University labs and small robotics firms that write navigation software need a vehicle that is ready to drive, so that they don't each spend months building one. We want a small four-wheeled lidar rover for indoor use. It carries the user's own instruments through corridors and between benches. It must turn on the spot on carpet and rubber flooring with its full load, though it needn't drive sideways. Door strips mustn't lift a wheel off the floor or jolt the sensors.

The sensors are fixed:
- Lidar: 76 mm across and 41 high, four M3 on a 43 mm square, scanning 30 mm above its base. It needs a clear view all round.
- Stereo camera: 108 x 24.5 x 12.5 mm, two M3 50 mm apart, looking ahead.
- Autopilot: 82 x 50 x 16 mm.
- Single-board computer: holes on 58 x 49 mm.

Screen, network and USB must be reachable without opening the body.

| Target | Value |
|---|---|
| Yearly volume | 300 |
| Size, at most | 450 long, 360 wide, 330 mm high |
| Mass without payload | 7.5 kg at most |
| Payload, on top | 5 kg |
| Speed on the level | 1 m/s |
| Ramp, fully loaded | 1 in 8 |
| Turn on the spot | inside a 750 mm circle |
| Clearance under the body, loaded | at least 35 mm |
| One wheel on an 8 mm strip | the other three stay on the floor |
| Running time | 1.5 h at a mean 35 W, from an 11.1 V lithium pack |
| Knock or hand's push on the front | 200 N |
| Surroundings | dry, indoors, 10 to 35 °C |
| Cost of the chassis, without sensors and computers | aim of €700 |

---

**Turning without scrubbing**

I allow 6.9 kg for the rover. With 5 kg on top that is 117 N, or 29.2 N a wheel. On the 1 in 8 ramp the weight pulls back with 14.5 N, and I add 4 N for rolling: 18.5 N in all. On wheels of 76 mm radius that is 0.35 N m each.

Turning asks for more. Four tyres on a 200 mm wheelbase and a 276 mm track must slide sideways. At a friction of 0.8 each tyre resists with 23 N, of which 13.7 N acts lengthwise, so each motor must give 13.7 x 0.076 = 1.0 N m. A 37 mm gearmotor that suits the ramp holds 0.5 N m.

Four mecanum wheels would turn freely, but they also buy sideways travel that nobody asked for. I put plain tyres in front and a bought pair of mecanum wheels behind. The rover then turns about the middle of its front axle, and the rollers let the tail swing. In such a turn the rear wheels must run (200 + 129) / 138 = 2.4 times as fast as the front ones, so each wheel gets its own motor and encoder. The farthest point is the end of the rear bumper, 302 mm back and 100 out, which sweeps a circle of 636 mm.

The motors are 12 V units: 157 rpm free, 0.5 N m rated, with the current limited at 1.15 N m. The four together push 4 x 0.5 / 0.076 = 26 N at their rating.

**Four wheels on the floor**

A rigid frame would rock on a door strip. A front axle that pivots in the middle would keep four wheels down, but it would pass every knock to the camera. So each wheel is sprung.

A single swing arm is the cheapest way. With its pivot 8 mm from the middle and the rear wheel at 129, a 10 mm bump tilts the wheel by 4.7 degrees, which lifts one side of the 25 mm band of rollers by 2 mm. Two equal links, 66 mm long and 45.5 apart, keep the wheel upright and draw it in by only 0.8 mm.

An oil damper with a coil leans from the upper outer pivot to the frame. The spring has 1.7 mm wire, 11.8 mean diameter and 5.5 coils, which gives 8.1 N/mm. The damper's lean turns that into 8.1 x (37/56)² = 3.5 N/mm at the wheel. The payload adds 12.3 N a wheel, so the body sinks 3.5 mm of the 10 available. With one wheel on an 8 mm strip, each wheel moves on its spring by a quarter of that, 2 mm, inside the 2.5 mm of droop.

For bumps I take three times the static load, 88 N at a wheel. The damper then pushes with 88 / 0.66 = 133 N on the middle of a pin held 46 mm apart. The 4.95 mm pin sees 1,530 / 11.9 = 129 MPa, which ground 42CrMo4 carries easily: even annealed it yields at about 400.

Links, carriers and bulkheads are 1.5 mm 5052 aluminium, laser cut and folded. Their pivot holes are reamed after folding, because a bend can't hold two holes in line. One bulkhead serves four places and one link serves eight.

**Carrying the wheel**

The tyre's middle is 47 mm from the gearbox face. Hung on the 6 mm shaft, the wheel would put 88 x 47 = 4.1 N m on the gearbox's own bearings. Instead a turned hub runs in two 6802 bearings, 18 mm apart, in a milled housing that reaches through the side plate. With the front wheel 16.5 mm outside the outer bearing, that bearing carries 88 x 34.5 / 18 = 169 N, against a static rating above 1 kN. A steel hexagon on the shaft turns the hub with 0.2 mm of play, so the motor's shaft carries torque and no weight.

The motor's shaft is 7 mm off centre. I set it low: the other way up, the gearbox would reach down to 50.6 mm above the ground, and the floor's upper face is at 51.

The front tyre is clamped between two aluminium rings on a rim of glass-filled nylon. The rim has a web, bosses, spokes and a hexagon, and 600 a year would otherwise be milled from thick bar. It is the one part for which I pay for a mould.

**The box and the lidar's view**

At 300 a year, press tools for the body would break the cost aim, so the body is laser-cut sheet with straight bends. Side plates and cross members are 1.2 mm DC01 steel and the two end covers 1.0 mm, powder coated. The floor pan is aluminium to save mass: about 0.2 kg, where steel of the same thickness would weigh over 0.6. Clinch nuts let the side plates and covers go on with screws from outside.

A 10 mm aluminium bar on two posts takes the knock. With 200 N in the middle of a 128 mm span it sees 6,400 / 98 = 65 MPa, of 240 at yield; a 6 mm bar would see 300 and bend. A push at its end puts 200 x 36 = 7,200 N mm on the drilled section at a post, 147 MPa even if drilling halved its strength. Behind the thin cover a 2.5 mm plate spreads the push to the corner brackets.

The deck, 180 x 200 mm, stands on four 35 mm standoffs, with the computer below it. Screen, network and USB sockets open on its left side. The lidar stands on 55 mm posts, which puts its scan 283 mm above the ground; the highest lead passes at about 260.

**Power and leads**

A 5.2 Ah pack holds 11.1 x 5.2 = 58 Wh. It lies between the axles on a hatch and comes out below. A 15 A fuse covers the 14 A that the drives at their limit and the electronics can draw together. The start switch carries only the gate current of a MOSFET on the control board. That switch is small and flush, and hard to hit in a hurry, so a red latching stop button sits near it on the rear cover's slope, within a bystander's reach and below the scan. Its contact is in series with the switch and cuts the motors' supply without the controller's help. Each motor has one six-core lead, tied to the board tray, with slack for the wheel's travel. Where leads pass through a hole in the sheet, it has a grommet. Apart from the four motor sockets, no two sockets on the board are alike.

**Putting it together**

Hubs, bearings, housings and motors are built on the bench with their links and dampers. The four corners are pinned between the bulkheads on the open floor pan. Then come battery bracket, board tray, side plates, cross members and corner brackets, the covers with their bumpers, the computer, the finished deck, the battery and the wheels. For service the deck comes off by four screws, a cover by six and the battery by four, once their leads are unplugged; those of the rear cover unplug at the control board, under the deck.

**Against the brief**

- Size: met. 404 of 450 mm long, 324 of 360 wide over the tyres, 294 of 330 high.
- Mass: not shown yet. It is 6.9 kg by estimate, 6.8 for the pieces and 0.1 for the leads, which leaves 0.6 kg for the relays, the control board's components and a larger pack. The first rover must be weighed.
- Payload: the drives and springs carry 5 kg, with 0.35 of 0.5 N m and 3.5 of 10 mm. The deck is to be tested: a spread load sags it by 1 to 2 mm and can tilt the lidar by a degree or so, which a rib or a thicker deck must cure if scans suffer. The load must also fit round the sensors and stay below the scan, 85 mm above the deck. Beside the autopilot's plate only 35 mm of deck are free. Larger instruments need a carrier, which isn't in the model yet, and the buyer must be asked for their sizes.
- Speed: met until the pack falls to about 10 V, where 157 x 10 / 12, less 5 for rolling, leaves the 126 rpm of 1 m/s; below that the rover is slower. If the pack's discharge curve puts that within the 1.5 h, the gearing must change.
- Ramp: met for the climb, 0.35 N m needed of 0.5. A brake for a rover that is switched off is missed. The motors can be shorted only while the rover is switched on, so a parked rover may creep, and one that is switched off may roll. Relays must short the motors whenever their supply is off; with a stall torque of 2.4 N m, that slows a roll down the ramp to 157 x (14.5 x 0.076 / 4) / 2.4 = 18 rpm, or 0.14 m/s. At 1 m/s, though, a dead short brakes with 2.4 x 126 / 157 = 1.9 N m a wheel, or 100 N in all, and the tyres can hold only 0.8 x 117 = 93 N: the rover would skid and throw its load forward. The relays' circuit has still to be worked out, so that it brakes softly at speed and yet keeps a roll down the ramp slow. Four rubber wedges come with the rover, to hold it when it is parked on a slope. One goes before and one behind each front tyre, as the rear rollers would let the tail swing.
- Turning circle: met, 636 of 750 mm. How freely the rollers run on carpet and rubber flooring under full load is to be tested.
- Clearance: met. 42 mm loaded, where 35 are asked, under the heads of the hatch screws.
- Door strip: contact is met with the payload, which leaves 6 mm of droop. Empty, 2 of the 2.5 mm are used, so that is to be tested, as is how softly the sensors ride.
- Running time: met with a new pack, 58 / 35 = 1.65 h. The relays may draw 57.7 / 1.5 - 35 = 3.5 W on average, and small ones need about 1 W. An aged pack will fall short, and a new one may at 10 °C, so a larger one must be found.
- 200 N push: to be tested, in the middle of the bar and at its end. The bar holds in the middle. The corner brackets are of 2.5 mm sheet. In 1.2 mm their tabs would reach about 180 MPa there, near the yield of DC01, and would bend with the push at the bar's end, where one corner takes about 220 N. In 2.5 mm the tab at that end sees 180 x 2.2 x (1.2 / 2.5)² = 91 MPa, for 0.09 kg more on the rover. The 1.2 mm side plate behind it takes the same bending, which over the tab's width alone would give 180 x 2.2 = 396 MPa, past yield. It needs a stiffener, or a sum over its true width that clears it, before the push at the bar's end is tested too.
- Lidar's view, camera's view and sockets: met. The scan clears the highest lead by 23 mm, the lenses look out 21 mm above the cover, and the sockets open through the deck.
- Surroundings: to be tested. The motors' resettable fuses hold less current in warm air, and dust can enter through the side plates' slots.
- Cost: not costed, which must be done before release. Laser-cut sheet, repeated parts, bought mecanum wheels and a single mould serve it.

Other weak spots are mine too. The mecanum teeth pass 4.9 mm from the side plate's screw heads at full bump, and I estimate that half of that is left with all play taken up; a sum of the plays must confirm it. The outer bead ring has only 0.85 mm of wall beside its screw heads. The stop button cuts the computer's supply along with the motors', so the drives need a MOSFET of their own, and without the relays the loaded rover may coast 0.5 x 11.9 / 4 = 1.5 m on the level after it is pressed at 1 m/s. Going down the 1 in 8 ramp it may not stop at all but gather speed, as 14.5 N pulls it against 4 N of rolling. When the button is released the rover starts up again, so the controller must keep the motors still until it gets a new command.

The model that follows leaves out the wedges, which are loose, and doesn't have the relays yet. The relays hold up its release until they are made and tested, and the stop button, the corner brackets and the side plates behind them hold it up until they are tested.

design.py (build123d, millimetres) builds the pieces and their assembly, and ends with product, the parts list, where each made piece names the folder of its shop programs. Its other words: bodies: what moves as one, the first standing still; joins: how the copies of a body hold; joints: a tree, each at 0 in the pose drawn; flexible: thin and springy; stops: copies that meet at the end of a range; loops: pins that close a linkage; rolls: how it runs on the floor; springs: their two ends; cables: drawn only; order: each copy with the way it comes from, and how far; show: about six seconds of the product at work; along: threaded on before the wire is fixed; bends: pressed aside as the other moves; carries: the load of its use; yearly: how many are made in a year; spec: the ratings, loads, sizes and flows of such a product; drives: what moves each axis; tools: tool points with their payload; tolerances: datums, sizes and fits that matter, by piece. Part 1 of 3:

FILE: design.py
"""Four-wheel lidar rover: a sprung sheet-steel chassis on two tyres and two mecanum wheels.

+x points to the rear, -y to the rover's left, z up from the floor.
"""

import math
from collections import defaultdict
from functools import cache

from build123d import *


UP = (Align.CENTER, Align.CENTER, Align.MIN)
DOWN = (Align.CENTER, Align.CENTER, Align.MAX)
SIDES = (-1, 1)


def circle_of(count, d, turn=0):
    return [(d / 2 * math.cos(math.radians(turn + 360 * k / count)), d / 2 * math.sin(math.radians(turn + 360 * k / count))) for k in range(count)]


# Sheet, and the holes for screws and clinch nuts
THIN = 1.0
STEEL = 1.2
ALU = 1.5
EDGE_BREAK = 0.3  # brushed onto the outlines of the large panels
CLEAR = {2.5: 2.9, 3: 3.4, 4: 4.5}
CLINCH_HOLE = {2.5: 4.2, 3: 4.2, 4: 5.4}
PITCH = {2.5: 0.45, 3: 0.5, 4: 0.7}

# Body
HALF_W = 100
TOP = 162
BOTTOM = 50
COVER_X = 90  # inner edge of a cover's top strip
SLOPE_X = 115
NOSE_X = 170
CHIN_X = 152
NOSE_TOP = 115
NOSE_LOW = 68
COVER_LINE = [(CHIN_X, BOTTOM), (NOSE_X, NOSE_LOW), (NOSE_X, NOSE_TOP), (SLOPE_X, TOP), (COVER_X, TOP)]
SLOPE = math.degrees(math.atan2(TOP - NOSE_TOP, NOSE_X - SLOPE_X))
RIM_Z = TOP - THIN  # top edge of the side plates
INNER_W = HALF_W - STEEL
FLOOR_Z = BOTTOM + 1
COVER_SCREW_Y = 88
TOP_SCREW_X = 100
SLOPE_SCREW = 37  # down the slope
NOSE_SCREW_Z = 106
CROSS_SCREWS = [(70, 153), (51, 146)]  # x, z on the side plates
CORNER_SCREWS = [(105, 150), (156, 71)]
FLOOR_SCREWS = [(55, 58), (136, 58)]
LIP_X = 63
LIP_W = 12
CROSS_X0 = 61
CROSS_X1 = 92
CROSS_SKIRT = 86
CROSS_DROP = 22
CROSS_REACH = 44
TAB_REACH = 18
TAB_W = 14
CORNER_WEB = 17
CORNER_T = 2.5  # a push at the bumper's end would bend thinner tabs
FLOOR_X = 150
FLOOR_WALL = 15
HUB_SLOT = 31
FLOOR_RELIEF = 36
SWITCH_AT = 22  # down the slope
SWITCH_D = 16
DISPLAY_AT = 45  # down the slope
DISPLAY_SIZE = (46, 15)
DISPLAY_SCREWS = 55
JACK_Y = 52
JACK_D = 12
STOP_AT = (50, -56)  # down the slope, and across
STOP_HEAD = (29, 9, 3)  # across, height, and gap over the switch's rim

# Bumpers
BAR_D = 10
BAR_L = 200
BAR_Z = 89
BAR_SEAT = 4  # from the bar's axis to the end of a post
POST_D = 8
POST_L = 23
POST_Y = 64
BAR_X = NOSE_X + POST_L + BAR_SEAT
BAR_DRILL = 5.4
BAR_TAP = 4.5
BACKING_T = 2.5
BACKING_L = 196
BACKING_HALF = 12  # above and below the bar

# Wheels
WHEEL_R = 76
AXLE_X = 100
TYRE_Y = 138
MECANUM_Y = 129
TYRE_TURN = 167
MECANUM_TURN = 257

# Gearmotor, 37 mm with the shaft off centre
MOTOR_Y = 91  # face of the gearbox
MOTOR_OFF = 7  # shaft below the motor's axis
GEARBOX_D = 36.8
GEARBOX_L = 24
CAN_D = 35
CAN_L = 40
ENCODER_L = 12.5
BOSS_D = 12
BOSS_L = 6.5
SHAFT_D = 6
SHAFT_L = 22
SHAFT_FLAT = 5.4
FLAT_L = 12
MOTOR_PCD = 31
MOTOR_PLUG = 12
MOTOR_SOCKET = (17.4, 5.75)  # JST XH, six poles of 3 A
MOTOR_HOLES = [(x, -MOTOR_OFF - y) for x, y in circle_of(6, MOTOR_PCD)]
MOTOR_SCREWS = MOTOR_HOLES[:4]

# Each hub runs in two 6802 bearings of its own; the gearmotor only turns it, by a hexagon dog with play
BEARING_BORE = 15
BEARING_D = 24  # seat H7, in which the outer rings slide
BEARING_W = 5
BEARING_RACE = 17.9  # over the inner ring
BEARING_SEAL = 22.2
BEARING_GAP = 13
GAP_BORE = BEARING_BORE + 0.2
BEARING_SPAN = 2 * BEARING_W + BEARING_GAP
BEARING_PLAY = 0.2  # endwise, between the housing's lip and the pilot ring
JOURNAL_D = BEARING_BORE + 0.005
CIRCLIP_GROOVE = (14.3, 1.1)  # DIN 471, 15 x 1
CIRCLIP_T = 1
CIRCLIP_B = 2.2
CIRCLIP_LUG = 3.6
CARRIER_T = 1.5
HOUSING_L = 33  # brings the outer bearing out to the wheel
HOUSING_FLANGE = 4
HEAD_SINK = (6, 2)  # the M3 x 6 motor screws enter the gearbox 2.5; 3 is its limit
HOUSING_LIP = 1.5
LIP_BORE = 22  # passes over the hub's wheel end
SNOUT_D = 27.5
HOUSING_LINE = [(8, 15), (-8, 15), (-20, 0), (-20, -14), (-10, -25), (10, -25), (20, -14), (20, 0)]
HOUSING_CORNER = 4
HOUSING_Y = MOTOR_Y + CARRIER_T
SEAT_L = HOUSING_L - HOUSING_LIP
CENTRING_D = BEARING_D - 0.03
CENTRING_BORE = BOSS_D + 0.05
CENTRING_T = 4
CENTRING_RIM = 22.4  # clears the circlip
CENTRING_L = SEAT_L - BEARING_SPAN - BEARING_PLAY
HUB_Y = MOTOR_Y + BOSS_L + 1
JOURNAL_END = HOUSING_Y + SEAT_L - HUB_Y
SHOULDER_D = 17
SHOULDER_L = 3
STUB_D = 14
DOG_AF = 10
DOG_D = 11.6  # over the corners
DOG_CHAMFER = 1
DOG_L = FLAT_L - 1
DOG_FLAT = SHAFT_FLAT + 0.02
SOCKET_AF = DOG_AF + 0.2  # takes up what the two axes are apart
SOCKET_L = 15
SOCKET_DRILL = 17
SOCKET_MOUTH = 12
HEX_AF = 12  # the wheel hexagon of model cars
HEX_L = 7
HUB_THREAD = 9
HUB_TAP_DRILL = 12
FLANGE_D = 21
FLANGE_T = 9.5
FLANGE_PCD = 15
FLANGE_TAP = 6.5
FLANGE_DRILL = 8
PILOT_D = 6
PILOT_L = 6

# Suspension
INNER_PIVOT = 8  # from the middle plane
OUTER_PIVOT = 74
LOWER_Z = 61.5
UPPER_Z = 107
LINK_L = OUTER_PIVOT - INNER_PIVOT
BUMP = 10  # wheel travel up
DROOP = 2.5  # wheel travel down
PIVOT_L = 46  # between the bulkheads, and between a carrier's cheeks
PIN_D = 4.95  # runs in the 5 mm bushes and reamed holes
PIN_L = 54
PIN_PLAY = 0.4  # between each clip and its wall
PIN_GROOVE = (3.2, 0.65)  # DIN 6799, 3.2
GROOVE_AT = PIVOT_L / 2 + ALU + PIN_PLAY
E_CLIP = (7, 0.6)
LINK_PLAY = 0.25  # at each bush of a folded link
END_PLAY = 0.15  # at each end of a roller or a spacer
BUSH_BORE = 5
BUSH_D = 7  # seat H7; the bush is sold oversize
BUSH_L = 5
BUSH_FLANGE = 11
BUSH_T = 1
LINK_W = PIVOT_L - 2 * (BUSH_T + LINK_PLAY)
LINK_EYE = 6
LINK_RISE = 7
LINK_NOTCH = (24, 22)
DAMPER_Y = 32
DAMPER_Z = 144
FRAME_PIVOTS = [(INNER_PIVOT, LOWER_Z), (INNER_PIVOT, UPPER_Z), (DAMPER_Y, DAMPER_Z)]
DAMPER_EYE_W = 5
SPACER_LONG = 20
SPACER_SHORT = 15
SPRING_D = 13.5
SPRING_WIRE = 1.7
SPRING_L = 32
SPRING_FREE = 34
SPRING_COILS = 5.5
SPRING_TOP = 12  # from the upper eye
BULKHEAD_LINE = [(62, 2 * ALU), (62, 14), (39, 98), (26, 98), (16, 64)]
FOOT_W = 17
FOOT_HOLE = 10.5
FOOT_SCREWS = (-54, 0, 54)
GROMMET_D = 16
GROMMET_Z = 84
EAR_HOLE = (32, 128)  # y, z of the grommets for the rear cover's leads
LEAD_D = 4  # two cores of AWG 22 and four of AWG 26


def damper_at(lift):
    """The damper's length and its lean from upright, with the wheel lifted so far."""
    out, down = INNER_PIVOT + math.sqrt(LINK_L**2 - lift**2) - DAMPER_Y, DAMPER_Z - UPPER_Z - lift
    return math.hypot(out, down), math.degrees(math.atan2(out, down))


DAMPER_L, DAMPER_LEAN = damper_at(0)
DAMPER_IN = DAMPER_L - damper_at(BUMP)[0]
DAMPER_OUT = damper_at(-DROOP)[0] - DAMPER_L
DAMPER_SWING = [round(damper_at(lift)[1] - DAMPER_LEAN, 2) for lift in (-DROOP, BUMP)]
DAMPER_TUBE = 30.5
DAMPER_GLAND = 3
DAMPER_THREAD = 6
BUFFER_D = 7.5
BUFFER_BORE = 2.9  # grips the 3 mm rod
BUFFER_L = 6
BUFFER_LIFT = 6  # wheel travel at which the tube meets the bump stop; the rest squeezes it by 45%
DAMPER_STOP = damper_at(BUFFER_LIFT)[0] - DAMPER_L - DAMPER_TUBE - BUFFER_L  # face of the rod end, on which the bump stop sits

# Tyred wheel; sections are (radius, side)
TREAD_PITCHES = 22
BLOCK = 8.2
BLOCK_STEP = 7.6
BLOCK_START = 2.8
CARCASS = [(33, 20.5), (41, 23.2), (50, 24), (58, 23), (64.5, 19.8), (69.8, 12), (72.5, 0)]
LINING = [(35, 18.4), (41.5, 20.7), (50, 21.5), (57.4, 20.6), (62.9, 17.8), (67.5, 11), (70, 0)]
TREAD = [(65.2, 20.6), (71, 16.5), (WHEEL_R, 0)]
SHOULDER_LUG = [(-7, 17.4), (-1.4, 11.8), (2.6, 15.8), (7, 25), (-2, 25)]
SIDEWALL_RIBS = [(55.5, 23.1), (58, 22.7), (60.2, 22), (62.4, 20.9)]
BEAD_R = 30
BEAD_T = 2.5
BEAD_SQUEEZE = 0.5  # on each bead
RING_D = 65
RING_BORE = 47
RING_T = 4
RING_PCD = 54
RING_SINK = (5.3, 2.5)  # for the 4.5 head of an ISO 4762 M2.5
RIM_HALF = 17.5
RIM_BORE = 44.4
RIM_WALL = 2.4
RIM_LIP = 3.5
RIM_WEB = 3
RIM_BOSS = 5.8
RIM_HUB = 17
RIM_SOCKET = 6
DRAFT = 0.6
TUBE_D = 64
TUBE_WALL = 1.5
TUBE_L = 2 * (RIM_HALF - BEAD_T + BEAD_SQUEEZE)
FRONT_HUB_L = TYRE_Y - RIM_WEB / 2 - HUB_Y

# Mecanum wheel, bought whole
ROLLERS = 16
ROLLER_R = 67  # from the axle to the middle of a roller
ROLLER_GAP = 38  # between a roller's two teeth
ROLLER_L = 35
ROLLER_BORE = 3.1
ROLLER_NECK = 10
ROLLER_SCREW = 45
PLATE_SCREW = 16
PLATE_R = 73.5
PLATE_T = 1.2
PLATE_FLAT = 44  # radius of the flat middle
PLATE_GAP = 9
PLATE_CONE = 40  # angle of the dish
PLATE_RISER = 9.7
PLATE_PCD = 72
PLATE_BORE = 58
SPACER_D = 80
SPACER_BORE = 38
SPACER_FACE = 8
SPACER_BACK = 6
DISC_D = 58
DISC_T = 2.5
DISC_PCD = 46
DISC_TURN = 45
DISC_SINK = 6.72  # ISO 10642 M3 head
DISC_HOLES = circle_of(6, DISC_PCD, DISC_TURN)
FLANGE_HOLES = circle_of(6, FLANGE_PCD, DISC_TURN + 30)
REAR_HUB_L = MECANUM_Y + SPACER_FACE - HUB_Y

# Deck
DECK_SIZE = (180, 200)
STANDOFF_AT = (78, 88)
STANDOFF_L = 35
DECK_Z = RIM_Z + STANDOFF_L
DECK_TOP = DECK_Z + ALU
PORT_Y = -66
PORT_SCREWS = 30
PORTS = {"HDMI": ([-30], (6, 15), 1.5), "Network": ([-9], (14.5, 17), 1.2), "USB": ([16, 37], (7, 14.5), 3.5)}  # x, shell, height over the deck
PORT_DEPTH = 24
SPARE_HOLES = [(-49, 73), (-42, 73), (47, 73), (55, 73)]
LEAD_SLOT = (20, -30)
LEAD_SLOT_SIZE = (30, 16)
LEAD_HOLE = (-68, 72)
LEAD_HOLE_D = 12
CLIP_AT = (-3, -32)
CLIP_D = 5
CLIP_T = 1.2
CLIP_REACH = 10.5
LIDAR_X = 63.5
LIDAR_POSTS = 43
LIDAR_POST_D = 6
LIDAR_POST_BORE = 3.2
LIDAR_POST_L = 55
LIDAR_D = 76
LIDAR_BASE = 19
LIDAR_H = 41
LIDAR_WINDOW = 92  # degrees between the middles of its round ends
LIDAR_TURN = 192
LIDAR_Z = DECK_TOP + LIDAR_POST_L
MOUNT_AT = (-25, 12)
MOUNT_SIZE = (104, 106)
MOUNT_GAP = 6
MOUNT_TOP = DECK_TOP + MOUNT_GAP + ALU
MOUNT_POSTS = [(-17, -42), (-2, -42), (-46.5, 48), (46.5, 48)]
AUTOPILOT_AT = (-25, 41)
AUTOPILOT_SIZE = (82, 50, 16)
AUTOPILOT_PAD = 3
PUCK_AT = (-19, -4)
PUCK_R = 25
PUCK_H = 15
TAPE = 1
CAMERA_X = -90.5
CAMERA_Y = -19
CAMERA_SIZE = (108, 24.5, 12.5)
CAMERA_SCREWS = 50
LENSES = (-23, 41)
CAMERA_Z = DECK_Z - 0.5 - CAMERA_SIZE[1] / 2
CAMERA_ARM = 12
CAMERA_BOLTS = 26

# Computer: Raspberry Pi pattern, 58 x 49
COMPUTER_AT = (-45, 7)  # wholly behind the camera
COMPUTER_SIZE = (85, 56, 1.4)
COMPUTER_HOLES = (58, 49)
COMPUTER_POST = (5.5, 3)
COMPUTER_LIFT = ALU + COMPUTER_POST[1]
COMPUTER_TOP = RIM_Z + COMPUTER_LIFT + COMPUTER_SIZE[2]
SHELF_FRONT = -40
SHELF_STRIP = (21, 81)
SHELF_SCREWS = [(-27, -43), (-27, 12)]

# Battery, tray and control board
BATTERY_SIZE = (70, 112, 20)
BATTERY_PAD = 6
PAD_SQUEEZE = 2
BATTERY_Z = FLOOR_Z - ALU + BATTERY_PAD - PAD_SQUEEZE
STRAP_H = BATTERY_Z + BATTERY_SIZE[2] - FLOOR_Z
STRAP_W = 40
STRAP_SCREW = 52
STRAP_ARM = 20
STRAP_TAB = 8
STRAP_FLARE = (8, 30)  # length and angle of a tab's lead-in
HATCH_Y = -10
HATCH_SIZE = (96, 152)
HATCH_WINDOW = (74, 140)
HATCH_SCREWS = (85, 116)
PLUG_Y = -70
PLUG_SIZE = (28, 16, 8)  # XT60, mated
PLUG_POLES = 7.2
TRAY_SIZE = (124, 164)
TRAY_POSTS = (110, 148)
TRAY_LIFT = 30
TIE_NECK = (3.5, 7)
TIE_X = (TRAY_SIZE[0] + TIE_NECK[0]) / 2
TRAY_Z = FLOOR_Z + TRAY_LIFT
BOARD_SIZE = (100, 100)
BOARD_HOLES = (90, 90)
BOARD_T = 1.6
BOARD_LIFT = 8
BOARD_TOP = TRAY_Z + BOARD_LIFT + BOARD_T
BOARD_PLUGS = {
    "front left": (-44, -20), "front right": (-44, 20), "rear left": (44, -20), "rear right": (44, 20), "battery": (34, -43),
    "charger": (21, 14), "switch": (44, 34.5), "display": (2, -44), "computer": (-24, -44), "autopilot": (-24, 44), "commands": (2, 44),
    "lidar": (-13, 44), "serial": (-44, 35),
}
FUSE_AT = (0, -68)
FUSE_SIZE = (36, 14, 16)
ADAPTER_AT = (10, 68)
ADAPTER_SIZE = (36, 20, 10)
RADIO_AT = (-10, 76)
RADIO_SIZE = (44, 24, 10)
ANTENNA = (7, 30)  # a quarter wave at 2.4 GHz, square to the deck, which is its ground plane


def inset(points, t):
    """The line that runs t to the left of an open line of straights."""
    corners = [Vector(p) for p in points]
    lefts = [Vector(0, 0, 1).cross((b - a).normalized()) for a, b in zip(corners, corners[1:])]
    pairs = zip(lefts[:1] + lefts, lefts + lefts[-1:])
    return [tuple(p + (m + n) * (t / (1 + m.dot(n))))[:2] for p, (m, n) in zip(corners, pairs)]


def folded(points, t):
    """Section of a sheet that lies to the left of a line, bent to an inside radius of t."""
    other = inset(points, t)
    with BuildSketch() as section:
        Polygon(*points, *other[::-1], align=None)
        for k in range(1, len(points) - 1):
            turns_left = (Vector(points[k]) - Vector(points[k - 1])).cross(Vector(points[k + 1]) - Vector(points[k])).Z > 0
            for corner, outside in ((points[k], turns_left), (other[k], not turns_left)):
                fillet(section.vertices().sort_by_distance(corner)[0], 2 * t if outside else t)
    return section.sketch


def flange(a, b, t, reach, corner=2):
    """A flange folded up from the edge a to b of a sheet that lies on XY, to the left of that edge."""
    along = Vector(b) - Vector(a)
    across = Plane(origin=a, x_dir=along.cross(Vector(0, 0, 1)), z_dir=-along)
    with BuildPart() as lip:
        with BuildSketch(across):
            add(folded([(-t, 0), (2 * t, 0), (2 * t, reach)], t))
        extrude(amount=-along.length)
        if corner:
            fillet(lip.edges().group_by(Axis.Z)[-1].sort_by(SortBy.LENGTH)[:2], corner)
    return lip.part


def outline_edges(panel):
    """The edges round a folded panel, on both of its faces."""
    skin = list(panel.faces().sort_by(SortBy.AREA)[-2:])
    for face in skin:
        for edge in face.outer_wire().edges():
            skin += [f for f in panel.faces() if f not in skin and edge in f.edges() and f.normal_at(edge @ 0.5).dot(face.normal_at(edge @ 0.5)) > 0.99]
    edges = [edge for face in skin for edge in face.outer_wire().edges()]
    return [edge for edge in edges if edges.count(edge) == 1]


def mirrored(points):
    return [(side * x, y) for side in SIDES for x, y in points]


def grid(size):
    return [(i * size[0] / 2, j * size[1] / 2) for i in SIDES for j in SIDES]


def on_slope(down, y=0):
    """A place on the rear cover's slope, that far down from its top edge; z points out of the cover."""
    return Pos(SLOPE_X, y, TOP) * Rot(0, SLOPE, 0) * Pos(down, 0, 0)


def cover_screw_places(y):
    return [Pos(TOP_SCREW_X, y, TOP), on_slope(SLOPE_SCREW, y), Pos(NOSE_X, y, NOSE_SCREW_Z) * Rot(0, 90, 0)]


def tab_places(y):
    """Where the cover's screws meet the tabs of a corner bracket."""
    return [at * Pos(0, 0, -depth) for at, depth in zip(cover_screw_places(y), (THIN, THIN, THIN + BACKING_T))]


def turned(*points):
    """Half section of a round piece, as (radius, z)."""
    with BuildSketch(Plane.XZ) as section:
        Polygon(*points, align=None)
    return section.sketch


def tube(d, bore, length, edge=0.0):
    with BuildPart() as piece:
        with BuildSketch():
            Circle(d / 2)
            Circle(bore / 2, mode=Mode.SUBTRACT)
        extrude(amount=length)
        if edge:
            chamfer(piece.edges().filter_by(GeomType.CIRCLE).group_by(SortBy.RADIUS)[-1], edge)
    return piece.part


def pad(size, t):
    with BuildPart() as piece:
        with BuildSketch():
            RectangleRounded(*size[:2], 3)
        extrude(amount=t)
    return piece.part


# Body


def make_side_plate(brushed=True):
    edge = [(CHIN_X - THIN * math.sqrt(2), BOTTOM), *inset(COVER_LINE, THIN)[1:4]]
    half = [*edge, (LIP_X + STEEL, RIM_Z), (LIP_X + STEEL, RIM_Z - 3 * STEEL), (LIP_X, RIM_Z - 3 * STEEL), (LIP_X, RIM_Z - 2 * STEEL)]
    with BuildPart() as plate:
        with BuildSketch() as outline:
            Polygon(*half, *[(-x, z) for x, z in half[::-1]], align=None)
            fillet([v for v in outline.vertices() if abs(v.X) > SLOPE_X - 2], 2)
            with Locations(mirrored(CROSS_SCREWS + CORNER_SCREWS + FLOOR_SCREWS)):
                Circle(CLEAR[4] / 2, mode=Mode.SUBTRACT)
            with Locations(mirrored([(AXLE_X, WHEEL_R + (BUMP - DROOP) / 2)])):
                SlotCenterToCenter(BUMP + DROOP, HUB_SLOT, rotation=90, mode=Mode.SUBTRACT)
        extrude(amount=STEEL)
        add(flange(half[-1], (-LIP_X, half[-1][1]), STEEL, LIP_W))
        if brushed:
            chamfer(outline_edges(plate), EDGE_BREAK)
    return plate.part


def cover(brushed):
    with BuildPart() as shell:
        with BuildSketch(Plane.XZ):
            add(folded(COVER_LINE, THIN))
        extrude(amount=HALF_W, both=True)
        if brushed:
            chamfer(outline_edges(shell), EDGE_BREAK)
        with Locations(*cover_screw_places(-COVER_SCREW_Y), *cover_screw_places(COVER_SCREW_Y)):
            Cylinder(CLEAR[4] / 2, 4 * THIN, mode=Mode.SUBTRACT)
        with Locations(*[Pos(NOSE_X, side * POST_Y, BAR_Z) * Rot(0, 90, 0) for side in SIDES]):
            Cylinder(CLEAR[3] / 2, 4 * THIN, mode=Mode.SUBTRACT)
    return shell.part


def make_front_cover(brushed=True):
    return cover(brushed)


def make_rear_cover(brushed=True):
    with BuildPart() as shell:
        add(cover(brushed))
        with BuildSketch(Plane(on_slope(0))):
            with Locations((SWITCH_AT, 0)):
                Circle(SWITCH_D / 2 + 0.1)
            with Locations((DISPLAY_AT, JACK_Y)):
                Circle(JACK_D / 2 + 0.1)
            with Locations(STOP_AT):
                Circle(SWITCH_D / 2 + 0.1)
            with Locations((DISPLAY_AT, 0)):
                RectangleRounded(DISPLAY_SIZE[1] + 0.6, DISPLAY_SIZE[0] + 0.6, 2.3)
                with GridLocations(0, DISPLAY_SCREWS, 1, 2):
                    Circle(CLEAR[2.5] / 2)
        extrude(amount=2 * THIN, both=True, mode=Mode.SUBTRACT)
    return shell.part


def make_corner_bracket():
    """Its long tab lies behind the bumper backing, the two short ones behind the cover."""
    nose = [(NOSE_X - BACKING_T, NOSE_LOW - BACKING_T), (NOSE_X - BACKING_T, NOSE_TOP + BACKING_T * math.tan(math.radians(SLOPE)))]
    edge = inset([COVER_LINE[0], *nose, *COVER_LINE[3:]], THIN + 2 * CORNER_T)
    back = inset(COVER_LINE, THIN + CORNER_WEB)
    low, front = CORNER_SCREWS[1][1] - 7, TOP_SCREW_X - TAB_W / 2
    outline = [(edge[1][0] - 5, low), edge[1], edge[2], edge[3], (front, edge[3][1]), (front, back[3][1]), back[3], back[2], (back[1][0] - 2, low)]
    with BuildPart() as bracket:
        with BuildSketch():
            Polygon(*outline, align=None)
            with Locations(CORNER_SCREWS):
                Circle(CLINCH_HOLE[4] / 2, mode=Mode.SUBTRACT)
        extrude(amount=CORNER_T)
        for seat, below in zip(tab_places(0), (TAB_W / 2, TAB_W / 2, NOSE_SCREW_Z - BAR_Z + BACKING_HALF)):
            out = Plane(seat).z_dir
            out = Vector(out.X, out.Z)
            middle, along = Vector(seat.position.X, seat.position.Z) - out * (2 * CORNER_T), Vector(0, 0, 1).cross(out)
            add(flange(middle - along * below, middle + along * (TAB_W / 2), CORNER_T, TAB_REACH))
            with Locations(Plane(middle + out * (2 * CORNER_T) + Vector(0, 0, INNER_W - COVER_SCREW_Y), z_dir=out)):
                Cylinder(CLINCH_HOLE[4] / 2, 4 * CORNER_T, mode=Mode.SUBTRACT)
    return bracket.part


def make_mirrored_corner_bracket():
    with BuildPart() as bracket:
        add(mirror(make_corner_bracket(), Plane.YZ, mode=Mode.PRIVATE))
    return bracket.part


def make_cross_member():
    """Built face down: z runs into the body."""
    x0, x1, y, start = CROSS_X0 + 2 * STEEL, CROSS_X1, INNER_W - 2 * STEEL, LIP_X + 1.5
    half = [(x1, y), (start, y), (start, CROSS_SKIRT), (x0, CROSS_SKIRT - 2)]
    with BuildPart() as member:
        with BuildSketch():
            Polygon(*half, *[(u, -v) for u, v in half[::-1]], align=None)
            with Locations(*[(STANDOFF_AT[0], side * STANDOFF_AT[1]) for side in SIDES]):
                Circle(CLEAR[3] / 2, mode=Mode.SUBTRACT)
            with Locations(*[(-COMPUTER_AT[0] - u, COMPUTER_AT[1] + v) for u, v in SHELF_SCREWS]):
                Circle(CLINCH_HOLE[3] / 2, mode=Mode.SUBTRACT)
        extrude(amount=STEEL)
        add(flange(half[-1], (x0, -half[-1][1]), STEEL, LIP_W))
        add(flange((x1, y), (start, y), STEEL, CROSS_DROP, 0))
        add(flange((start, -y), (x1, -y), STEEL, CROSS_DROP, 0))
        with BuildSketch(Plane.XZ.offset(-INNER_W), Plane.XZ.offset(INNER_W - STEEL)):
            with Locations((CROSS_REACH, CROSS_DROP)):
                RectangleRounded(start + 6 - CROSS_REACH, 14, 3, align=(Align.MIN, Align.MAX))
        extrude(amount=STEEL)
        with Locations(*[Pos(x, 0, RIM_Z - z) * Rot(90, 0, 0) for x, z in CROSS_SCREWS]):
            Cylinder(CLINCH_HOLE[4] / 2, 2 * HALF_W, mode=Mode.SUBTRACT)
    return member.part


def make_floor_pan(brushed=True):
    y, x = INNER_W - 2 * ALU, FLOOR_X - 4
    feet = [(sx * AXLE_X + su * (PIVOT_L / 2 + FOOT_HOLE), v) for sx in SIDES for su in SIDES for v in FOOT_SCREWS]
    with BuildPart() as pan:
        with BuildSketch():
            Rectangle(2 * FLOOR_X, 2 * y)
            with Locations(feet + grid(TRAY_POSTS) + mirrored([(STRAP_SCREW, 0)])):
                Circle(CLEAR[3] / 2, mode=Mode.SUBTRACT)
            with Locations((0, HATCH_Y)):
                RectangleRounded(*HATCH_WINDOW, 4, mode=Mode.SUBTRACT)
                with Locations(grid(HATCH_SCREWS)):
                    Circle(CLINCH_HOLE[3] / 2, mode=Mode.SUBTRACT)
        extrude(amount=ALU)
        add(flange((x, y), (-x, y), ALU, FLOOR_WALL))
        add(flange((-x, -y), (x, -y), ALU, FLOOR_WALL))
        with Locations(*[Pos(u, 0, z - FLOOR_Z + ALU) * Rot(90, 0, 0) for u, z in mirrored(FLOOR_SCREWS)]):
            Cylinder(CLINCH_HOLE[4] / 2, 2 * HALF_W, mode=Mode.SUBTRACT)
        with Locations(*[Pos(side * AXLE_X, 0, WHEEL_R - DROOP - FLOOR_Z + ALU) * Rot(90, 0, 0) for side in SIDES]):
            Cylinder(FLOOR_RELIEF / 2, 2 * HALF_W, mode=Mode.SUBTRACT)  # room for the bearing housings
        if brushed:
            chamfer([e for e in outline_edges(pan) if not x + 1 < abs(e.center().X) < FLOOR_X - 1], EDGE_BREAK)  # the side plates cover the steps beside the bends
    return pan.part


def make_battery_hatch():
    with BuildPart() as hatch:
        with BuildSketch():
            RectangleRounded(*HATCH_SIZE, 6)
            with Locations(grid(HATCH_SCREWS)):
                Circle(CLEAR[3] / 2, mode=Mode.SUBTRACT)
        extrude(amount=ALU)
    return hatch.part


def make_bumper_bar():
    with BuildPart() as bar:
        Cylinder(BAR_D / 2, BAR_L, rotation=(0, 90, 0))
        chamfer(bar.edges().filter_by(GeomType.CIRCLE), 0.8)
        with Locations(*[(side * POST_Y, 0, BAR_SEAT) for side in SIDES]):
            Cylinder(POST_D / 2 + 0.1, BAR_D, align=UP, mode=Mode.SUBTRACT)
            Cylinder(1.5, BAR_TAP, align=DOWN, mode=Mode.SUBTRACT)  # M3
            Cylinder(1.25, BAR_DRILL, align=DOWN, mode=Mode.SUBTRACT)
    return bar.part


def make_bumper_post():
    return tube(POST_D, CLEAR[3], POST_L, 0.2)


def make_bumper_backing():
    """Leads a knock on the bar past the thin cover into the corner brackets; y is up from the bar."""
    top, end = NOSE_SCREW_Z - BAR_Z + 6, BACKING_L / 2
    half = [(end, -BACKING_HALF), (end, top), (POST_Y, top), (POST_Y - 20, BACKING_HALF)]
    with BuildPart() as backing:
        with BuildSketch() as outline:
            Polygon(*half, *[(-u, v) for u, v in half[::-1]], align=None)
            fillet(outline.vertices(), 3)
            with Locations(mirrored([(POST_Y, 0)])):
                Circle(CLEAR[3] / 2, mode=Mode.SUBTRACT)
            with Locations(mirrored([(COVER_SCREW_Y, NOSE_SCREW_Z - BAR_Z)])):
                Circle(CLEAR[4] / 2, mode=Mode.SUBTRACT)
        extrude(amount=BACKING_T)
    return backing.part


# Suspension


def make_bulkhead():
    foot = BULKHEAD_LINE[0]
    with BuildPart() as wall:
        with BuildSketch() as outline:
            Polygon(*BULKHEAD_LINE, *[(-v, z) for v, z in BULKHEAD_LINE[::-1]], align=None)
            fillet([v for v in outline.vertices() if v.Y > foot[1] + 1], 4)
            with Locations(mirrored([(v, z - FLOOR_Z) for v, z in FRAME_PIVOTS])):
                Circle(BUSH_BORE / 2, mode=Mode.SUBTRACT)
            with Locations(mirrored([(EAR_HOLE[0], EAR_HOLE[1] - FLOOR_Z)])):
                Circle(LEAD_HOLE_D / 2, mode=Mode.SUBTRACT)
            with Locations((0, GROMMET_Z - FLOOR_Z)):
                Circle(GROMMET_D / 2, mode=Mode.SUBTRACT)
            with Locations(mirrored([(33, 32)])):
                SlotOverall(34, 22, rotation=90, mode=Mode.SUBTRACT)
        extrude(amount=ALU)
        add(flange((-foot[0], foot[1]), foot, ALU, FOOT_W))
        with Locations(*[Pos(v, 0, FOOT_HOLE) * Rot(90, 0, 0) for v in FOOT_SCREWS]):
            Cylinder(CLINCH_HOLE[3] / 2, 4 * ALU, mode=Mode.SUBTRACT)
    return wall.part


def make_link():
    x0, x1, y = -LINK_EYE, LINK_L + LINK_EYE, LINK_W / 2 - 2 * ALU
    with BuildPart() as link:
        with BuildSketch():
            with Locations((LINK_L / 2, 0)):
                Rectangle(x1 - x0, 2 * y)
            with Locations((LINK_L, 0)):
                RectangleRounded(2 * LINK_NOTCH[0], LINK_NOTCH[1], 6, mode=Mode.SUBTRACT)  # room for the damper
        extrude(amount=ALU)
        add(flange((x1, y), (x0, y), ALU, LINK_RISE + LINK_EYE, LINK_EYE))
        add(flange((x0, -y), (x1, -y), ALU, LINK_RISE + LINK_EYE, LINK_EYE))
        with Locations(*[Pos(x, 0, LINK_RISE) * Rot(90, 0, 0) for x in (0, LINK_L)]):
            Cylinder(BUSH_D / 2, 2 * LINK_W, mode=Mode.SUBTRACT)
    return link.part


def make_motor_carrier():
    """Built on its outer face: z runs toward the motor, y up from the axle."""
    x, y0, y1 = PIVOT_L / 2 - CARRIER_T, LOWER_Z - WHEEL_R - 5, UPPER_Z - WHEEL_R + 5
    pivot = CARRIER_T + MOTOR_Y - OUTER_PIVOT
    with BuildPart() as carrier:
        with BuildSketch():
            with Locations((0, (y0 + y1) / 2)):
                Rectangle(2 * x, y1 - y0)
            Circle(BOSS_D / 2 + 0.15, mode=Mode.SUBTRACT)
            with Locations(*[(u, -v) for u, v in MOTOR_SCREWS]):
                Circle(CLEAR[3] / 2, mode=Mode.SUBTRACT)
        extrude(amount=CARRIER_T)
        add(flange((x, y0), (x, y1), CARRIER_T, pivot + 5, 5))
        add(flange((-x, y1), (-x, y0), CARRIER_T, pivot + 5, 5))
        with Locations(*[Pos(0, z - WHEEL_R, pivot) * Rot(0, 90, 0) for z in (LOWER_Z, UPPER_Z)]):
            Cylinder(BUSH_BORE / 2, 2 * PIVOT_L, mode=Mode.SUBTRACT)
    return carrier.part


def make_bearing_housing():
    """One bore takes both bearings and the pilot ring; y points down."""
    seat, lip = BEARING_D / 2, LIP_BORE / 2
    bore = [(seat + 0.5, 0), (seat, 0.5), (seat, SEAT_L), (lip, SEAT_L), (lip, HOUSING_L - 0.3), (lip + 0.3, HOUSING_L)]
    with BuildPart() as housing:
        with BuildSketch() as outline:
            Polygon(*HOUSING_LINE, align=None)
            fillet(outline.vertices(), HOUSING_CORNER)
        extrude(amount=HOUSING_FLANGE)
        with Locations((0, 0, HOUSING_FLANGE)), Locations(MOTOR_SCREWS):
            CounterBoreHole(CLEAR[3] / 2, HEAD_SINK[0] / 2, HEAD_SINK[1])
        Cylinder(SNOUT_D / 2, HOUSING_L, align=UP)
        revolve(turned((0, 0), *bore, (0, HOUSING_L)), axis=Axis.Z, mode=Mode.SUBTRACT)
    return housing.part


def make_pilot_ring():
    """Centres the housing on the gearbox's boss, and is the inner stop of the bearings."""
    r, bore, rim = CENTRING_D / 2, CENTRING_BORE / 2, CENTRING_RIM / 2
    line = [(bore + 0.3, 0), (r, 0), (r, CENTRING_L - 0.3), (r - 0.3, CENTRING_L), (rim, CENTRING_L), (rim, CENTRING_T), (bore, CENTRING_T), (bore, 0.3)]
    with BuildPart() as ring:
        revolve(turned(*line), axis=Axis.Z)
    return ring.part


def make_bearing_spacer():
    return tube(SHOULDER_D, GAP_BORE, BEARING_GAP)


def make_drive_dog():
    with BuildPart() as dog:
        Cylinder(DOG_D / 2, DOG_L, align=UP)
        chamfer(dog.edges().filter_by(GeomType.CIRCLE), DOG_CHAMFER)
        with BuildSketch():
            RegularPolygon(DOG_AF / 2, 6, major_radius=False)
        extrude(amount=DOG_L, mode=Mode.INTERSECT)
        with BuildSketch():
            Circle(SHAFT_D / 2)
            with Locations((0, DOG_FLAT)):
                Rectangle(SHAFT_D, SHAFT_D, mode=Mode.SUBTRACT)
        extrude(amount=DOG_L, mode=Mode.SUBTRACT)
        Cone(SHAFT_D / 2 + 0.4, 0, SHAFT_D / 2 + 0.4, align=UP, mode=Mode.SUBTRACT)
    return dog.part


def make_pivot_pin():
    with BuildPart() as pin:
        Cylinder(PIN_D / 2, PIN_L)
        chamfer(pin.edges().filter_by(GeomType.CIRCLE), 0.5)
        with BuildSketch(*[Plane.XY.offset(side * (GROOVE_AT + PIN_GROOVE[1] / 2)) for side in SIDES]):
            Circle(PIN_D)
            Circle(PIN_GROOVE[0] / 2, mode=Mode.SUBTRACT)
        extrude(amount=PIN_GROOVE[1] / 2, both=True, mode=Mode.SUBTRACT)
    return pin.part


def make_damper_spring():
    # The room that the coil fills at ride height
    return tube(SPRING_D, SPRING_D - 2 * SPRING_WIRE, SPRING_L)


def hub(*end):
    """Journal, circlip groove and hexagon socket of both hubs; end: the outline at the wheel."""
    r, drill, mouth, groove = JOURNAL_D / 2, DOG_AF / 2, SOCKET_MOUTH / 2, JOURNAL_END - BEARING_SPAN
    bore = [(0, SOCKET_DRILL + drill / math.tan(math.radians(59))), (drill, SOCKET_DRILL), (drill, mouth - drill), (mouth, 0)]
    floor, start = CIRCLIP_GROOVE[0] / 2, groove - CIRCLIP_GROOVE[1]
    journal = [(r - 0.3, 0), (r, 0.3), (r, start), (floor, start), (floor, groove), (r, groove), (r, JOURNAL_END), (SHOULDER_D / 2, JOURNAL_END)]
    with BuildPart() as piece:
        revolve(turned(*bore, *journal, *end), axis=Axis.Z)
        with BuildSketch():
            RegularPolygon(SOCKET_AF / 2, 6, major_radius=False)
        extrude(amount=SOCKET_L, mode=Mode.SUBTRACT)
    return piece.part


def make_front_hub():
    step, r = JOURNAL_END + SHOULDER_L, STUB_D / 2
    with BuildPart() as piece:
        add(hub((SHOULDER_D / 2, step), (r, step), (r, FRONT_HUB_L - 1), (r - 1, FRONT_HUB_L), (0, FRONT_HUB_L)))
        with BuildSketch(Plane.XY.offset(FRONT_HUB_L)):
            Circle(STUB_D)
            RegularPolygon(HEX_AF / 2, 6, major_radius=False, mode=Mode.SUBTRACT)
        extrude(amount=-HEX_L, mode=Mode.SUBTRACT)
        with Locations((0, 0, FRONT_HUB_L)):
            Hole(2, HUB_THREAD)  # M4
            Hole(1.65, HUB_TAP_DRILL)
    return piece.part


def make_rear_hub():
    back, tip, r = REAR_HUB_L - FLANGE_T, REAR_HUB_L + PILOT_L, PILOT_D / 2 - 0.02
    with BuildPart() as piece:
        add(hub((SHOULDER_D / 2, back), (FLANGE_D / 2, back), (FLANGE_D / 2, REAR_HUB_L), (r, REAR_HUB_L), (r, tip - 0.6), (r - 0.6, tip), (0, tip)))
        with Locations((0, 0, REAR_HUB_L)), Locations(FLANGE_HOLES):
            Cylinder(1.5, FLANGE_TAP, align=DOWN, mode=Mode.SUBTRACT)  # M3
            Cylinder(1.25, FLANGE_DRILL, align=DOWN, mode=Mode.SUBTRACT)
    return piece.part


# Tyred wheel


def round_section(points, bead):
    """A section through points on one side of the tyre and their mirror image, closed over the bead's corners."""
    other = [(r, -z) for r, z in points]
    with BuildSketch(Plane.XZ) as section:
        with BuildLine():
            Spline(*points, *other[-2::-1])
            Polyline(points[0], *bead, *[(r, -z) for r, z in bead[::-1]], other[0])
        make_face()
    return section.sketch


def tyre_room(bore):
    """The air in the tyre, in to the radius bore."""
    return round_section(LINING, [(CARCASS[0][0] + 1, RIM_HALF - BEAD_T), (bore, RIM_HALF - BEAD_T)])


@cache
def tyre_form():
    """The tyre's outside, solid to the axis."""
    with BuildPart() as row:
        for k in range(3):
            with BuildSketch(Plane.YZ.offset(WHEEL_R - 16)):
                if k < 2:
                    with Locations((0, BLOCK_START + k * BLOCK_STEP)):
                        Rectangle(BLOCK, BLOCK, rotation=45)
                else:
                    Polygon(*SHOULDER_LUG, align=None)
            add(Rot(0, 0, math.degrees(k * BLOCK_STEP / (WHEEL_R - 2))) * extrude(amount=20, dir=(1, 0, 0), mode=Mode.PRIVATE))
        revolve(round_section(TREAD, [(62, 17)]), axis=Axis.Z, mode=Mode.INTERSECT)
    other = Rot(0, 0, 180 / TREAD_PITCHES) * mirror(row.part, Plane.XY)
    with BuildPart() as form:
        revolve(round_section(CARCASS, [(CARCASS[0][0], RIM_HALF), (0, RIM_HALF)]), axis=Axis.Z)
        with BuildSketch(Plane.XZ):
            with Locations(*[(r, side * z) for r, z in SIDEWALL_RIBS for side in SIDES]):
                Circle(0.7)
            with Locations((CARCASS[-1][0], 0)):
                Circle(0.5)  # the mould's seam
        revolve(axis=Axis.Z)
        with PolarLocations(0, TREAD_PITCHES):
            add([*row.solids(), *other.solids()])
    return form.part


def make_tyre():
    with BuildPart() as tyre:
        add(tyre_form())
        revolve(tyre_room(0), axis=Axis.Z, mode=Mode.SUBTRACT)
        Hole(BEAD_R)
    return tyre.part


def make_tyre_foam():
    with BuildPart() as foam:
        revolve(tyre_room(TUBE_D / 2), axis=Axis.Z)
    return foam.part


def make_bead_tube():
    return tube(TUBE_D, TUBE_D - 2 * TUBE_WALL, TUBE_L)


def make_rim():
    lean, r, web = RIM_HALF * math.tan(math.radians(DRAFT)), RIM_BORE / 2, RIM_WEB / 2
    lip = RING_BORE / 2 - 0.1
    with BuildPart() as rim:
        barrel = [(r + RIM_WALL + lean, 0), (r + RIM_WALL, RIM_HALF), (lip, RIM_HALF), (lip - 0.1, RIM_HALF + RIM_LIP), (r, RIM_HALF + RIM_LIP), (r - lean, web), (0, web)]
        with BuildSketch(Plane.XZ) as section:
            Polygon(*barrel, *[(u, -z) for u, z in barrel[:0:-1]], align=None)
            fillet([v for v in section.vertices() if v.X > 1 and abs(abs(v.Y) - web) < 0.01], 1)
        revolve(axis=Axis.Z)
        with BuildSketch():
            with Locations(circle_of(6, RING_PCD)):
                Circle(RIM_BOSS / 2)
        extrude(amount=RIM_HALF, both=True, taper=DRAFT)
        with BuildSketch(Plane.XY.offset(-web)):
            Circle(RIM_HUB / 2)
        extrude(amount=-RIM_SOCKET, taper=1)
        with BuildSketch(Plane.XY.offset(web)):  # spokes round the recessed screw
            with PolarLocations(15, 6):
                Rectangle(16, 2.2)
            Circle(8.2)
            Circle(6, mode=Mode.SUBTRACT)
        extrude(amount=3)
        with BuildSketch():
            with PolarLocations(15.5, 6, 30):
                Circle(4.5)
        extrude(amount=web, both=True, mode=Mode.SUBTRACT)
        with BuildSketch(Plane.XY.offset(-web)):
            RegularPolygon(HEX_AF / 2 + 0.05, 6, major_radius=False)
        extrude(amount=-RIM_SOCKET, taper=-0.5, mode=Mode.SUBTRACT)
        Hole(CLEAR[4] / 2)
        with BuildSketch():
            with Locations(circle_of(6, RING_PCD)):
                Circle(CLEAR[2.5] / 2 - 0.1)
        extrude(amount=RIM_HALF, both=True, taper=-DRAFT, mode=Mode.SUBTRACT)
    return rim.part


def bead_ring():
    outer, inner = RING_D / 2, RING_BORE / 2
    with BuildPart() as ring:
        revolve(turned((inner, 0), (outer, 0), (outer, RING_T - 0.5), (outer - 0.5, RING_T), (inner + 0.3, RING_T), (inner, RING_T - 0.3)), axis=Axis.Z)
    return ring.part


def make_outer_bead_ring():
    with BuildPart() as ring:
        add(bead_ring())
        with Locations((0, 0, RING_T)), Locations(circle_of(6, RING_PCD)):
            CounterBoreHole(CLEAR[2.5] / 2, RING_SINK[0] / 2, RING_SINK[1])
    return ring.part


def make_inner_bead_ring():
    with BuildPart() as ring:
        add(bead_ring())
        with Locations(circle_of(6, RING_PCD)):
            Hole(1.25)  # M2.5
    return ring.part


# Mecanum wheel


@cache
def plate_form(over, hand=1):
    """All that lies under a mecanum plate's face: its inner face at over = 0, its outer face at over = PLATE_T."""
    seat, riser = ROLLER_GAP / 2 + over, PLATE_RISER + over
    y, z = (seat - riser) / math.sqrt(2), (seat + riser) / math.sqrt(2)
    r0, z0, out = PLATE_FLAT - over * math.tan(math.radians(PLATE_CONE / 2)), PLATE_GAP / 2 + over, PLATE_R + 3
    with BuildPart() as form:
        with BuildSketch(Plane.YZ.offset(30)) as tooth:
            Polygon((hand * y, z), (hand * y - z, 0), (hand * y + z, 0), align=None)
            fillet(tooth.vertices().sort_by(Axis.Y)[-1], 3 + over)
        tooth = extrude(amount=60, dir=(1, 0, 0), mode=Mode.PRIVATE)
        with PolarLocations(0, ROLLERS):
            add(tooth)
        with BuildSketch():
            RegularPolygon(out + 3, ROLLERS, rotation=5 * hand)
            RegularPolygon(PLATE_FLAT + 2, ROLLERS, rotation=5 * hand, mode=Mode.SUBTRACT)
        extrude(amount=30, mode=Mode.INTERSECT)
        fillet([e for e in form.edges().filter_by(GeomType.LINE) if e.length > 25 and 2 < e.center().Z < 16], 3 * PLATE_T - over)
        Cylinder(PLATE_FLAT + 4, 30, align=UP)
        with BuildSketch(Plane.XZ) as dish:
            Polygon((0, 1), (out, 1), (out, z0 + (out - r0) * math.tan(math.radians(PLATE_CONE))), (r0, z0), (0, z0), align=None)
            fillet(dish.vertices().sort_by_distance((r0, z0))[0], 6 * PLATE_T - over)
        revolve(axis=Axis.Z, mode=Mode.INTERSECT)
        creases = [e for face in form.faces().filter_by(GeomType.CONE) for e in face.edges() if e.geom_type not in (GeomType.CIRCLE, GeomType.LINE)]
        fillet(creases, 2 * PLATE_T + over)
    return form.part


def roller_place(k, hand):
    """The middle of roller k, z along its axle toward the outer plate, x away from the wheel's axis."""
    return Rot(0, 0, 360 * k / ROLLERS) * Pos(ROLLER_R, 0, 0) * Rot(-45 * hand, 0, 0)


@cache
def make_right_mecanum_plate():
    with BuildPart() as plate:
        add(plate_form(PLATE_T))
        add(plate_form(0), mode=Mode.SUBTRACT)
        with Locations((0, 0, 3)):
            Cylinder(PLATE_R, 30, align=UP, mode=Mode.INTERSECT)
        with BuildSketch():
            Circle(PLATE_BORE / 2 + 0.1)
            with Locations(circle_of(6, PLATE_PCD)):
                Circle(CLEAR[3] / 2)
        extrude(amount=PLATE_GAP, mode=Mode.SUBTRACT)
        with Locations(*[roller_place(k, 1) * Pos(0, 0, ROLLER_GAP / 2) for k in range(ROLLERS)]):
            Cylinder(ROLLER_BORE / 2, 4 * PLATE_T, mode=Mode.SUBTRACT)
    return plate.part


def make_left_mecanum_plate():
    with BuildPart() as plate:
        add(mirror(make_right_mecanum_plate(), Plane.XZ, mode=Mode.PRIVATE))
    return plate.part


def make_plate_spacer():
    bore, pilot, outer, seat, back = SPACER_BORE / 2, PLATE_BORE / 2, SPACER_D / 2, PLATE_GAP / 2, -SPACER_BACK
    line = [(bore, back), (pilot - 0.3, back), (pilot, back + 0.3), (pilot, -seat), (outer, -seat), (outer, seat), (pilot, seat)]
    with BuildPart() as spacer:
        revolve(turned(*line, (pilot, SPACER_FACE - 0.3), (pilot - 0.3, SPACER_FACE), (bore, SPACER_FACE)), axis=Axis.Z)
        with Locations(circle_of(6, PLATE_PCD)):
            Hole(CLEAR[3] / 2)
        with Locations(DISC_HOLES):
            Hole(2)  # M4
    return spacer.part


def make_hub_disc():
    with BuildPart() as disc:
        Cylinder(DISC_D / 2, DISC_T, align=UP)
        Hole(PILOT_D / 2)
        with Locations(DISC_HOLES):
            Hole(CLEAR[4] / 2)
        with Locations((0, 0, DISC_T)), Locations(FLANGE_HOLES):
            CounterSinkHole(CLEAR[3] / 2, DISC_SINK / 2, counter_sink_angle=90)
    return disc.part


def roller_radius(s):
    """The barrel whose outline, at 45 degrees, follows the wheel's circle."""
    return WHEEL_R - math.sqrt(ROLLER_R**2 + s**2 / 2)


def make_roller():
    end = ROLLER_L / 2
    with BuildPart() as roller:
        with BuildSketch(Plane.XZ) as section:
            with BuildLine():
                ThreePointArc((roller_radius(end), -end), (roller_radius(0), 0), (roller_radius(end), end))
                Polyline((roller_radius(end), end), (0, end), (0, -end), (roller_radius(end), -end))
            make_face()
            fillet(section.vertices().group_by(Axis.X)[-1], 0.6)
        revolve(axis=Axis.Z)
        Cylinder(ROLLER_NECK / 2, ROLLER_GAP - 2 * END_PLAY)
        Hole(ROLLER_BORE / 2)
    return roller.part

# Deck and brackets


def make_deck():
    with BuildPart() as deck:
        with BuildSketch():
            RectangleRounded(*DECK_SIZE, 1)
            for places, shell, _ in PORTS.values():
                with Locations(*[(x, PORT_Y) for x in places]):
                    RectangleRounded(shell[0] + 0.6, shell[1] + 0.6, 0.6, mode=Mode.SUBTRACT)
                    with GridLocations(0, PORT_SCREWS, 1, 2):
                        Circle(CLEAR[3] / 2, mode=Mode.SUBTRACT)
            with Locations(grid((2 * STANDOFF_AT[0], 2 * STANDOFF_AT[1])) + [(x, -y) for x, y in SPARE_HOLES]):
                Circle(CLEAR[3] / 2, mode=Mode.SUBTRACT)
            with Locations((LIDAR_X, 0)), Locations(grid((LIDAR_POSTS, LIDAR_POSTS))):
                Circle(CLEAR[3] / 2, mode=Mode.SUBTRACT)
            with Locations(MOUNT_AT), Locations(MOUNT_POSTS):
                Circle(CLEAR[3] / 2, mode=Mode.SUBTRACT)
            with Locations((CAMERA_X + CAMERA_SIZE[2] + CAMERA_ARM, CAMERA_Y)), GridLocations(0, CAMERA_BOLTS, 1, 2):
                Circle(CLEAR[3] / 2, mode=Mode.SUBTRACT)
            with Locations(LEAD_SLOT):
                SlotOverall(*LEAD_SLOT_SIZE, mode=Mode.SUBTRACT)
            with Locations(LEAD_HOLE):
                Circle(LEAD_HOLE_D / 2, mode=Mode.SUBTRACT)
            with Locations((CLIP_AT[0], CLIP_AT[1] + CLIP_REACH)):
                Circle(CLINCH_HOLE[4] / 2, mode=Mode.SUBTRACT)
        extrude(amount=ALU)
    return deck.part


def make_autopilot_plate():
    x, y = MOUNT_SIZE[0] / 2, MOUNT_SIZE[1] / 2
    with BuildPart() as plate:
        with BuildSketch():
            RectangleRounded(*MOUNT_SIZE, 2)
            with Locations(mirrored([(x - 7, -2)])):
                SlotOverall(MOUNT_SIZE[1] - 18, 3, rotation=90, mode=Mode.SUBTRACT)
            with Locations((0, 5 - y)):
                SlotOverall(62, 3, mode=Mode.SUBTRACT)
            with Locations((0, -25), (0, 25)):
                SlotOverall(76, 3, mode=Mode.SUBTRACT)
            with Locations(MOUNT_POSTS + mirrored([(36, -44)])):
                Circle(CLEAR[3] / 2, mode=Mode.SUBTRACT)
        extrude(amount=ALU)
    return plate.part


def make_lidar_post():
    return tube(LIDAR_POST_D, LIDAR_POST_BORE, LIDAR_POST_L, 0.2)


def make_camera_bracket():
    """Built on the face that lies under the deck: z runs down, x back from the camera."""
    y, drop = CAMERA_SCREWS / 2 + 6, DECK_Z - CAMERA_Z
    with BuildPart() as bracket:
        with BuildSketch() as outline:
            with Locations((2 * ALU, 0)):
                Rectangle(CAMERA_ARM + 4, 2 * y, align=(Align.MIN, Align.CENTER))
            fillet(outline.vertices().group_by(Axis.X)[-1], 3)
            with Locations((CAMERA_ARM, 0)), GridLocations(0, CAMERA_BOLTS, 1, 2):
                Circle(CLINCH_HOLE[3] / 2, mode=Mode.SUBTRACT)
        extrude(amount=ALU)
        add(flange((2 * ALU, y), (2 * ALU, -y), ALU, drop + 5))
        with Locations(*[Pos(0, side * CAMERA_SCREWS / 2, drop) * Rot(0, 90, 0) for side in SIDES]):
            Cylinder(CLEAR[3] / 2, 4 * ALU, mode=Mode.SUBTRACT)
    return bracket.part


def make_computer_bracket():
    """An insulating plate that lies on the front cross member."""
    x, y = COMPUTER_HOLES[0] / 2 + 6, COMPUTER_HOLES[1] / 2 + 6
    with BuildPart() as bracket:
        with BuildSketch():
            with Locations((SHELF_FRONT, y)):
                RectangleRounded(x - SHELF_FRONT, 2 * y, 2, align=(Align.MIN, Align.MAX))
                RectangleRounded(*SHELF_STRIP, 2, align=(Align.MIN, Align.MAX))
            with Locations(SHELF_SCREWS):
                Circle(CLEAR[3] / 2, mode=Mode.SUBTRACT)
            with Locations(grid(COMPUTER_HOLES)):
                Circle(CLINCH_HOLE[2.5] / 2, mode=Mode.SUBTRACT)
        extrude(amount=ALU)
    return bracket.part


def make_battery_bracket():
    """Stays on the floor; the hatch presses the battery up into it, between two flared tabs."""
    x, y, end, knee = BATTERY_SIZE[0] / 2 + 1, BATTERY_SIZE[1] / 2 + 1.5, STRAP_SCREW + 6, STRAP_H - STRAP_TAB
    flare = Vector(0, STRAP_FLARE[0]).rotate(Axis.Z, -STRAP_FLARE[1])
    with BuildPart() as strap:
        with BuildSketch(Plane.XZ):
            add(folded([(-end, 0), (-x, 0), (-x, STRAP_H), (x, STRAP_H), (x, 0), (end, 0)], ALU))
        extrude(amount=STRAP_W / 2, both=True)
        with BuildSketch(Plane.YZ):
            add(folded([(-y - flare.X, knee - flare.Y), (-y, knee), (-y, STRAP_H), (y, STRAP_H), (y, knee), (y + flare.X, knee - flare.Y)], ALU))
        extrude(amount=STRAP_ARM / 2, both=True)
        with Locations(mirrored([(STRAP_SCREW, 0)])):
            Hole(CLINCH_HOLE[3] / 2)
    return strap.part


def make_board_tray():
    with BuildPart() as tray:
        with BuildSketch():
            RectangleRounded(*TRAY_SIZE, 6)
            Rectangle(TRAY_SIZE[0] + 2 * TIE_NECK[0], TIE_NECK[1])  # a tab at each end for the tie of the motor leads
            with Locations(mirrored([(TRAY_SIZE[0] / 2 + TIE_NECK[0] + 1.5, 0)])):
                RectangleRounded(3, TIE_NECK[1] + 4, 1)
            with Locations(grid(TRAY_POSTS)):
                Circle(CLEAR[3] / 2, mode=Mode.SUBTRACT)
            with Locations(grid(BOARD_HOLES)):
                Circle(CLINCH_HOLE[3] / 2, mode=Mode.SUBTRACT)
            RectangleRounded(96, 72, 8, mode=Mode.SUBTRACT)
        extrude(amount=ALU)
    return tray.part


def make_control_board():
    with BuildPart() as board:
        with BuildSketch():
            RectangleRounded(*BOARD_SIZE, 3)
            with Locations(grid(BOARD_HOLES)):
                Circle(1.6, mode=Mode.SUBTRACT)
        extrude(amount=BOARD_T)
    return board.part


def make_battery_pad():
    return pad((60, STRAP_W), BATTERY_PAD)


def make_autopilot_pad():
    return pad((70, 34), AUTOPILOT_PAD)


def make_tape_pad():
    return pad((30, 14), TAPE)


# Bought units


def make_gearmotor():
    with BuildPart() as motor:
        with Locations((0, -MOTOR_OFF, 0)):
            Cylinder(GEARBOX_D / 2, GEARBOX_L, align=DOWN)
            Cylinder(CAN_D / 2, GEARBOX_L + CAN_L, align=DOWN)
        fillet(motor.edges().sort_by(Axis.Z)[0], 1.5)
        Cylinder(BOSS_D / 2, BOSS_L, align=UP)
        chamfer(motor.edges().sort_by(Axis.Z)[-1], 0.8)
        with Locations((0, 0, -4)):
            Cylinder(SHAFT_D / 2 + 0.02, 4 + BOSS_L, align=UP, mode=Mode.SUBTRACT)
        with Locations(MOTOR_HOLES):
            Cylinder(1.5, 3.5, align=DOWN, mode=Mode.SUBTRACT)
    return motor.part


def make_gearmotor_shaft():
    with BuildPart() as shaft:
        with Locations((0, 0, -4)):
            Cylinder(SHAFT_D / 2 - 0.01, 4 + SHAFT_L, align=UP)
        chamfer(shaft.edges().sort_by(Axis.Z)[-1], 0.4)
        with Locations((0, SHAFT_FLAT, SHAFT_L)):
            Box(SHAFT_D, SHAFT_D, FLAT_L, align=DOWN, mode=Mode.SUBTRACT)
    return shaft.part


def make_gearmotor_encoder():
    """Hall board, magnet disc and six-pin socket on the motor's tail."""
    with BuildPart() as encoder:
        Cylinder(5, 3, align=DOWN)
        with Locations((0, 0, -3)):
            Cylinder(CAN_D / 2, 1.6, align=DOWN)
            Cylinder(2.5, 7, align=DOWN)
            with Locations((0, -MOTOR_PLUG)):
                Box(*MOTOR_SOCKET, ENCODER_L - 3, align=DOWN)
            with PolarLocations(11, 2, 45, 180):
                Box(1.6, 4, 6, align=DOWN)
        with Locations((0, 0, -6.5)):
            Cylinder(9, 3, align=DOWN)
    return encoder.part


def make_bearing_outer_ring():
    """With its balls and its two seals, which lie below the faces."""
    with BuildPart() as ring:
        add(tube(BEARING_D, BEARING_RACE + 0.1, BEARING_W, 0.3))
        with Locations((0, 0, 0), (0, 0, BEARING_W)):
            Cylinder(BEARING_SEAL / 2, 0.4, mode=Mode.SUBTRACT)
    return ring.part


def damper_eye(z):
    with BuildPart() as eye:
        with BuildSketch(Plane.YZ):
            with Locations((0, z)):
                Circle(4.5)
                Circle(BUSH_BORE / 2, mode=Mode.SUBTRACT)
        extrude(amount=DAMPER_EYE_W / 2, both=True)
    return eye.part


def make_damper_body():
    gland, seat = DAMPER_GLAND - DAMPER_TUBE, -SPRING_TOP
    outside = [(0, -3.5), (2.2, -3.5), (2.2, -5.5), (5.5, -6.5), (5.5, seat + 2), (7.5, seat + 2), (7.5, seat), (4.7, seat), (4.7, -DAMPER_TUBE)]
    with BuildPart() as body:
        revolve(turned(*outside, (1.52, -DAMPER_TUBE), (1.52, gland), (3.55, gland), (3.55, -9), (0, -9)), axis=Axis.Z)
        add(damper_eye(0))
    return body.part
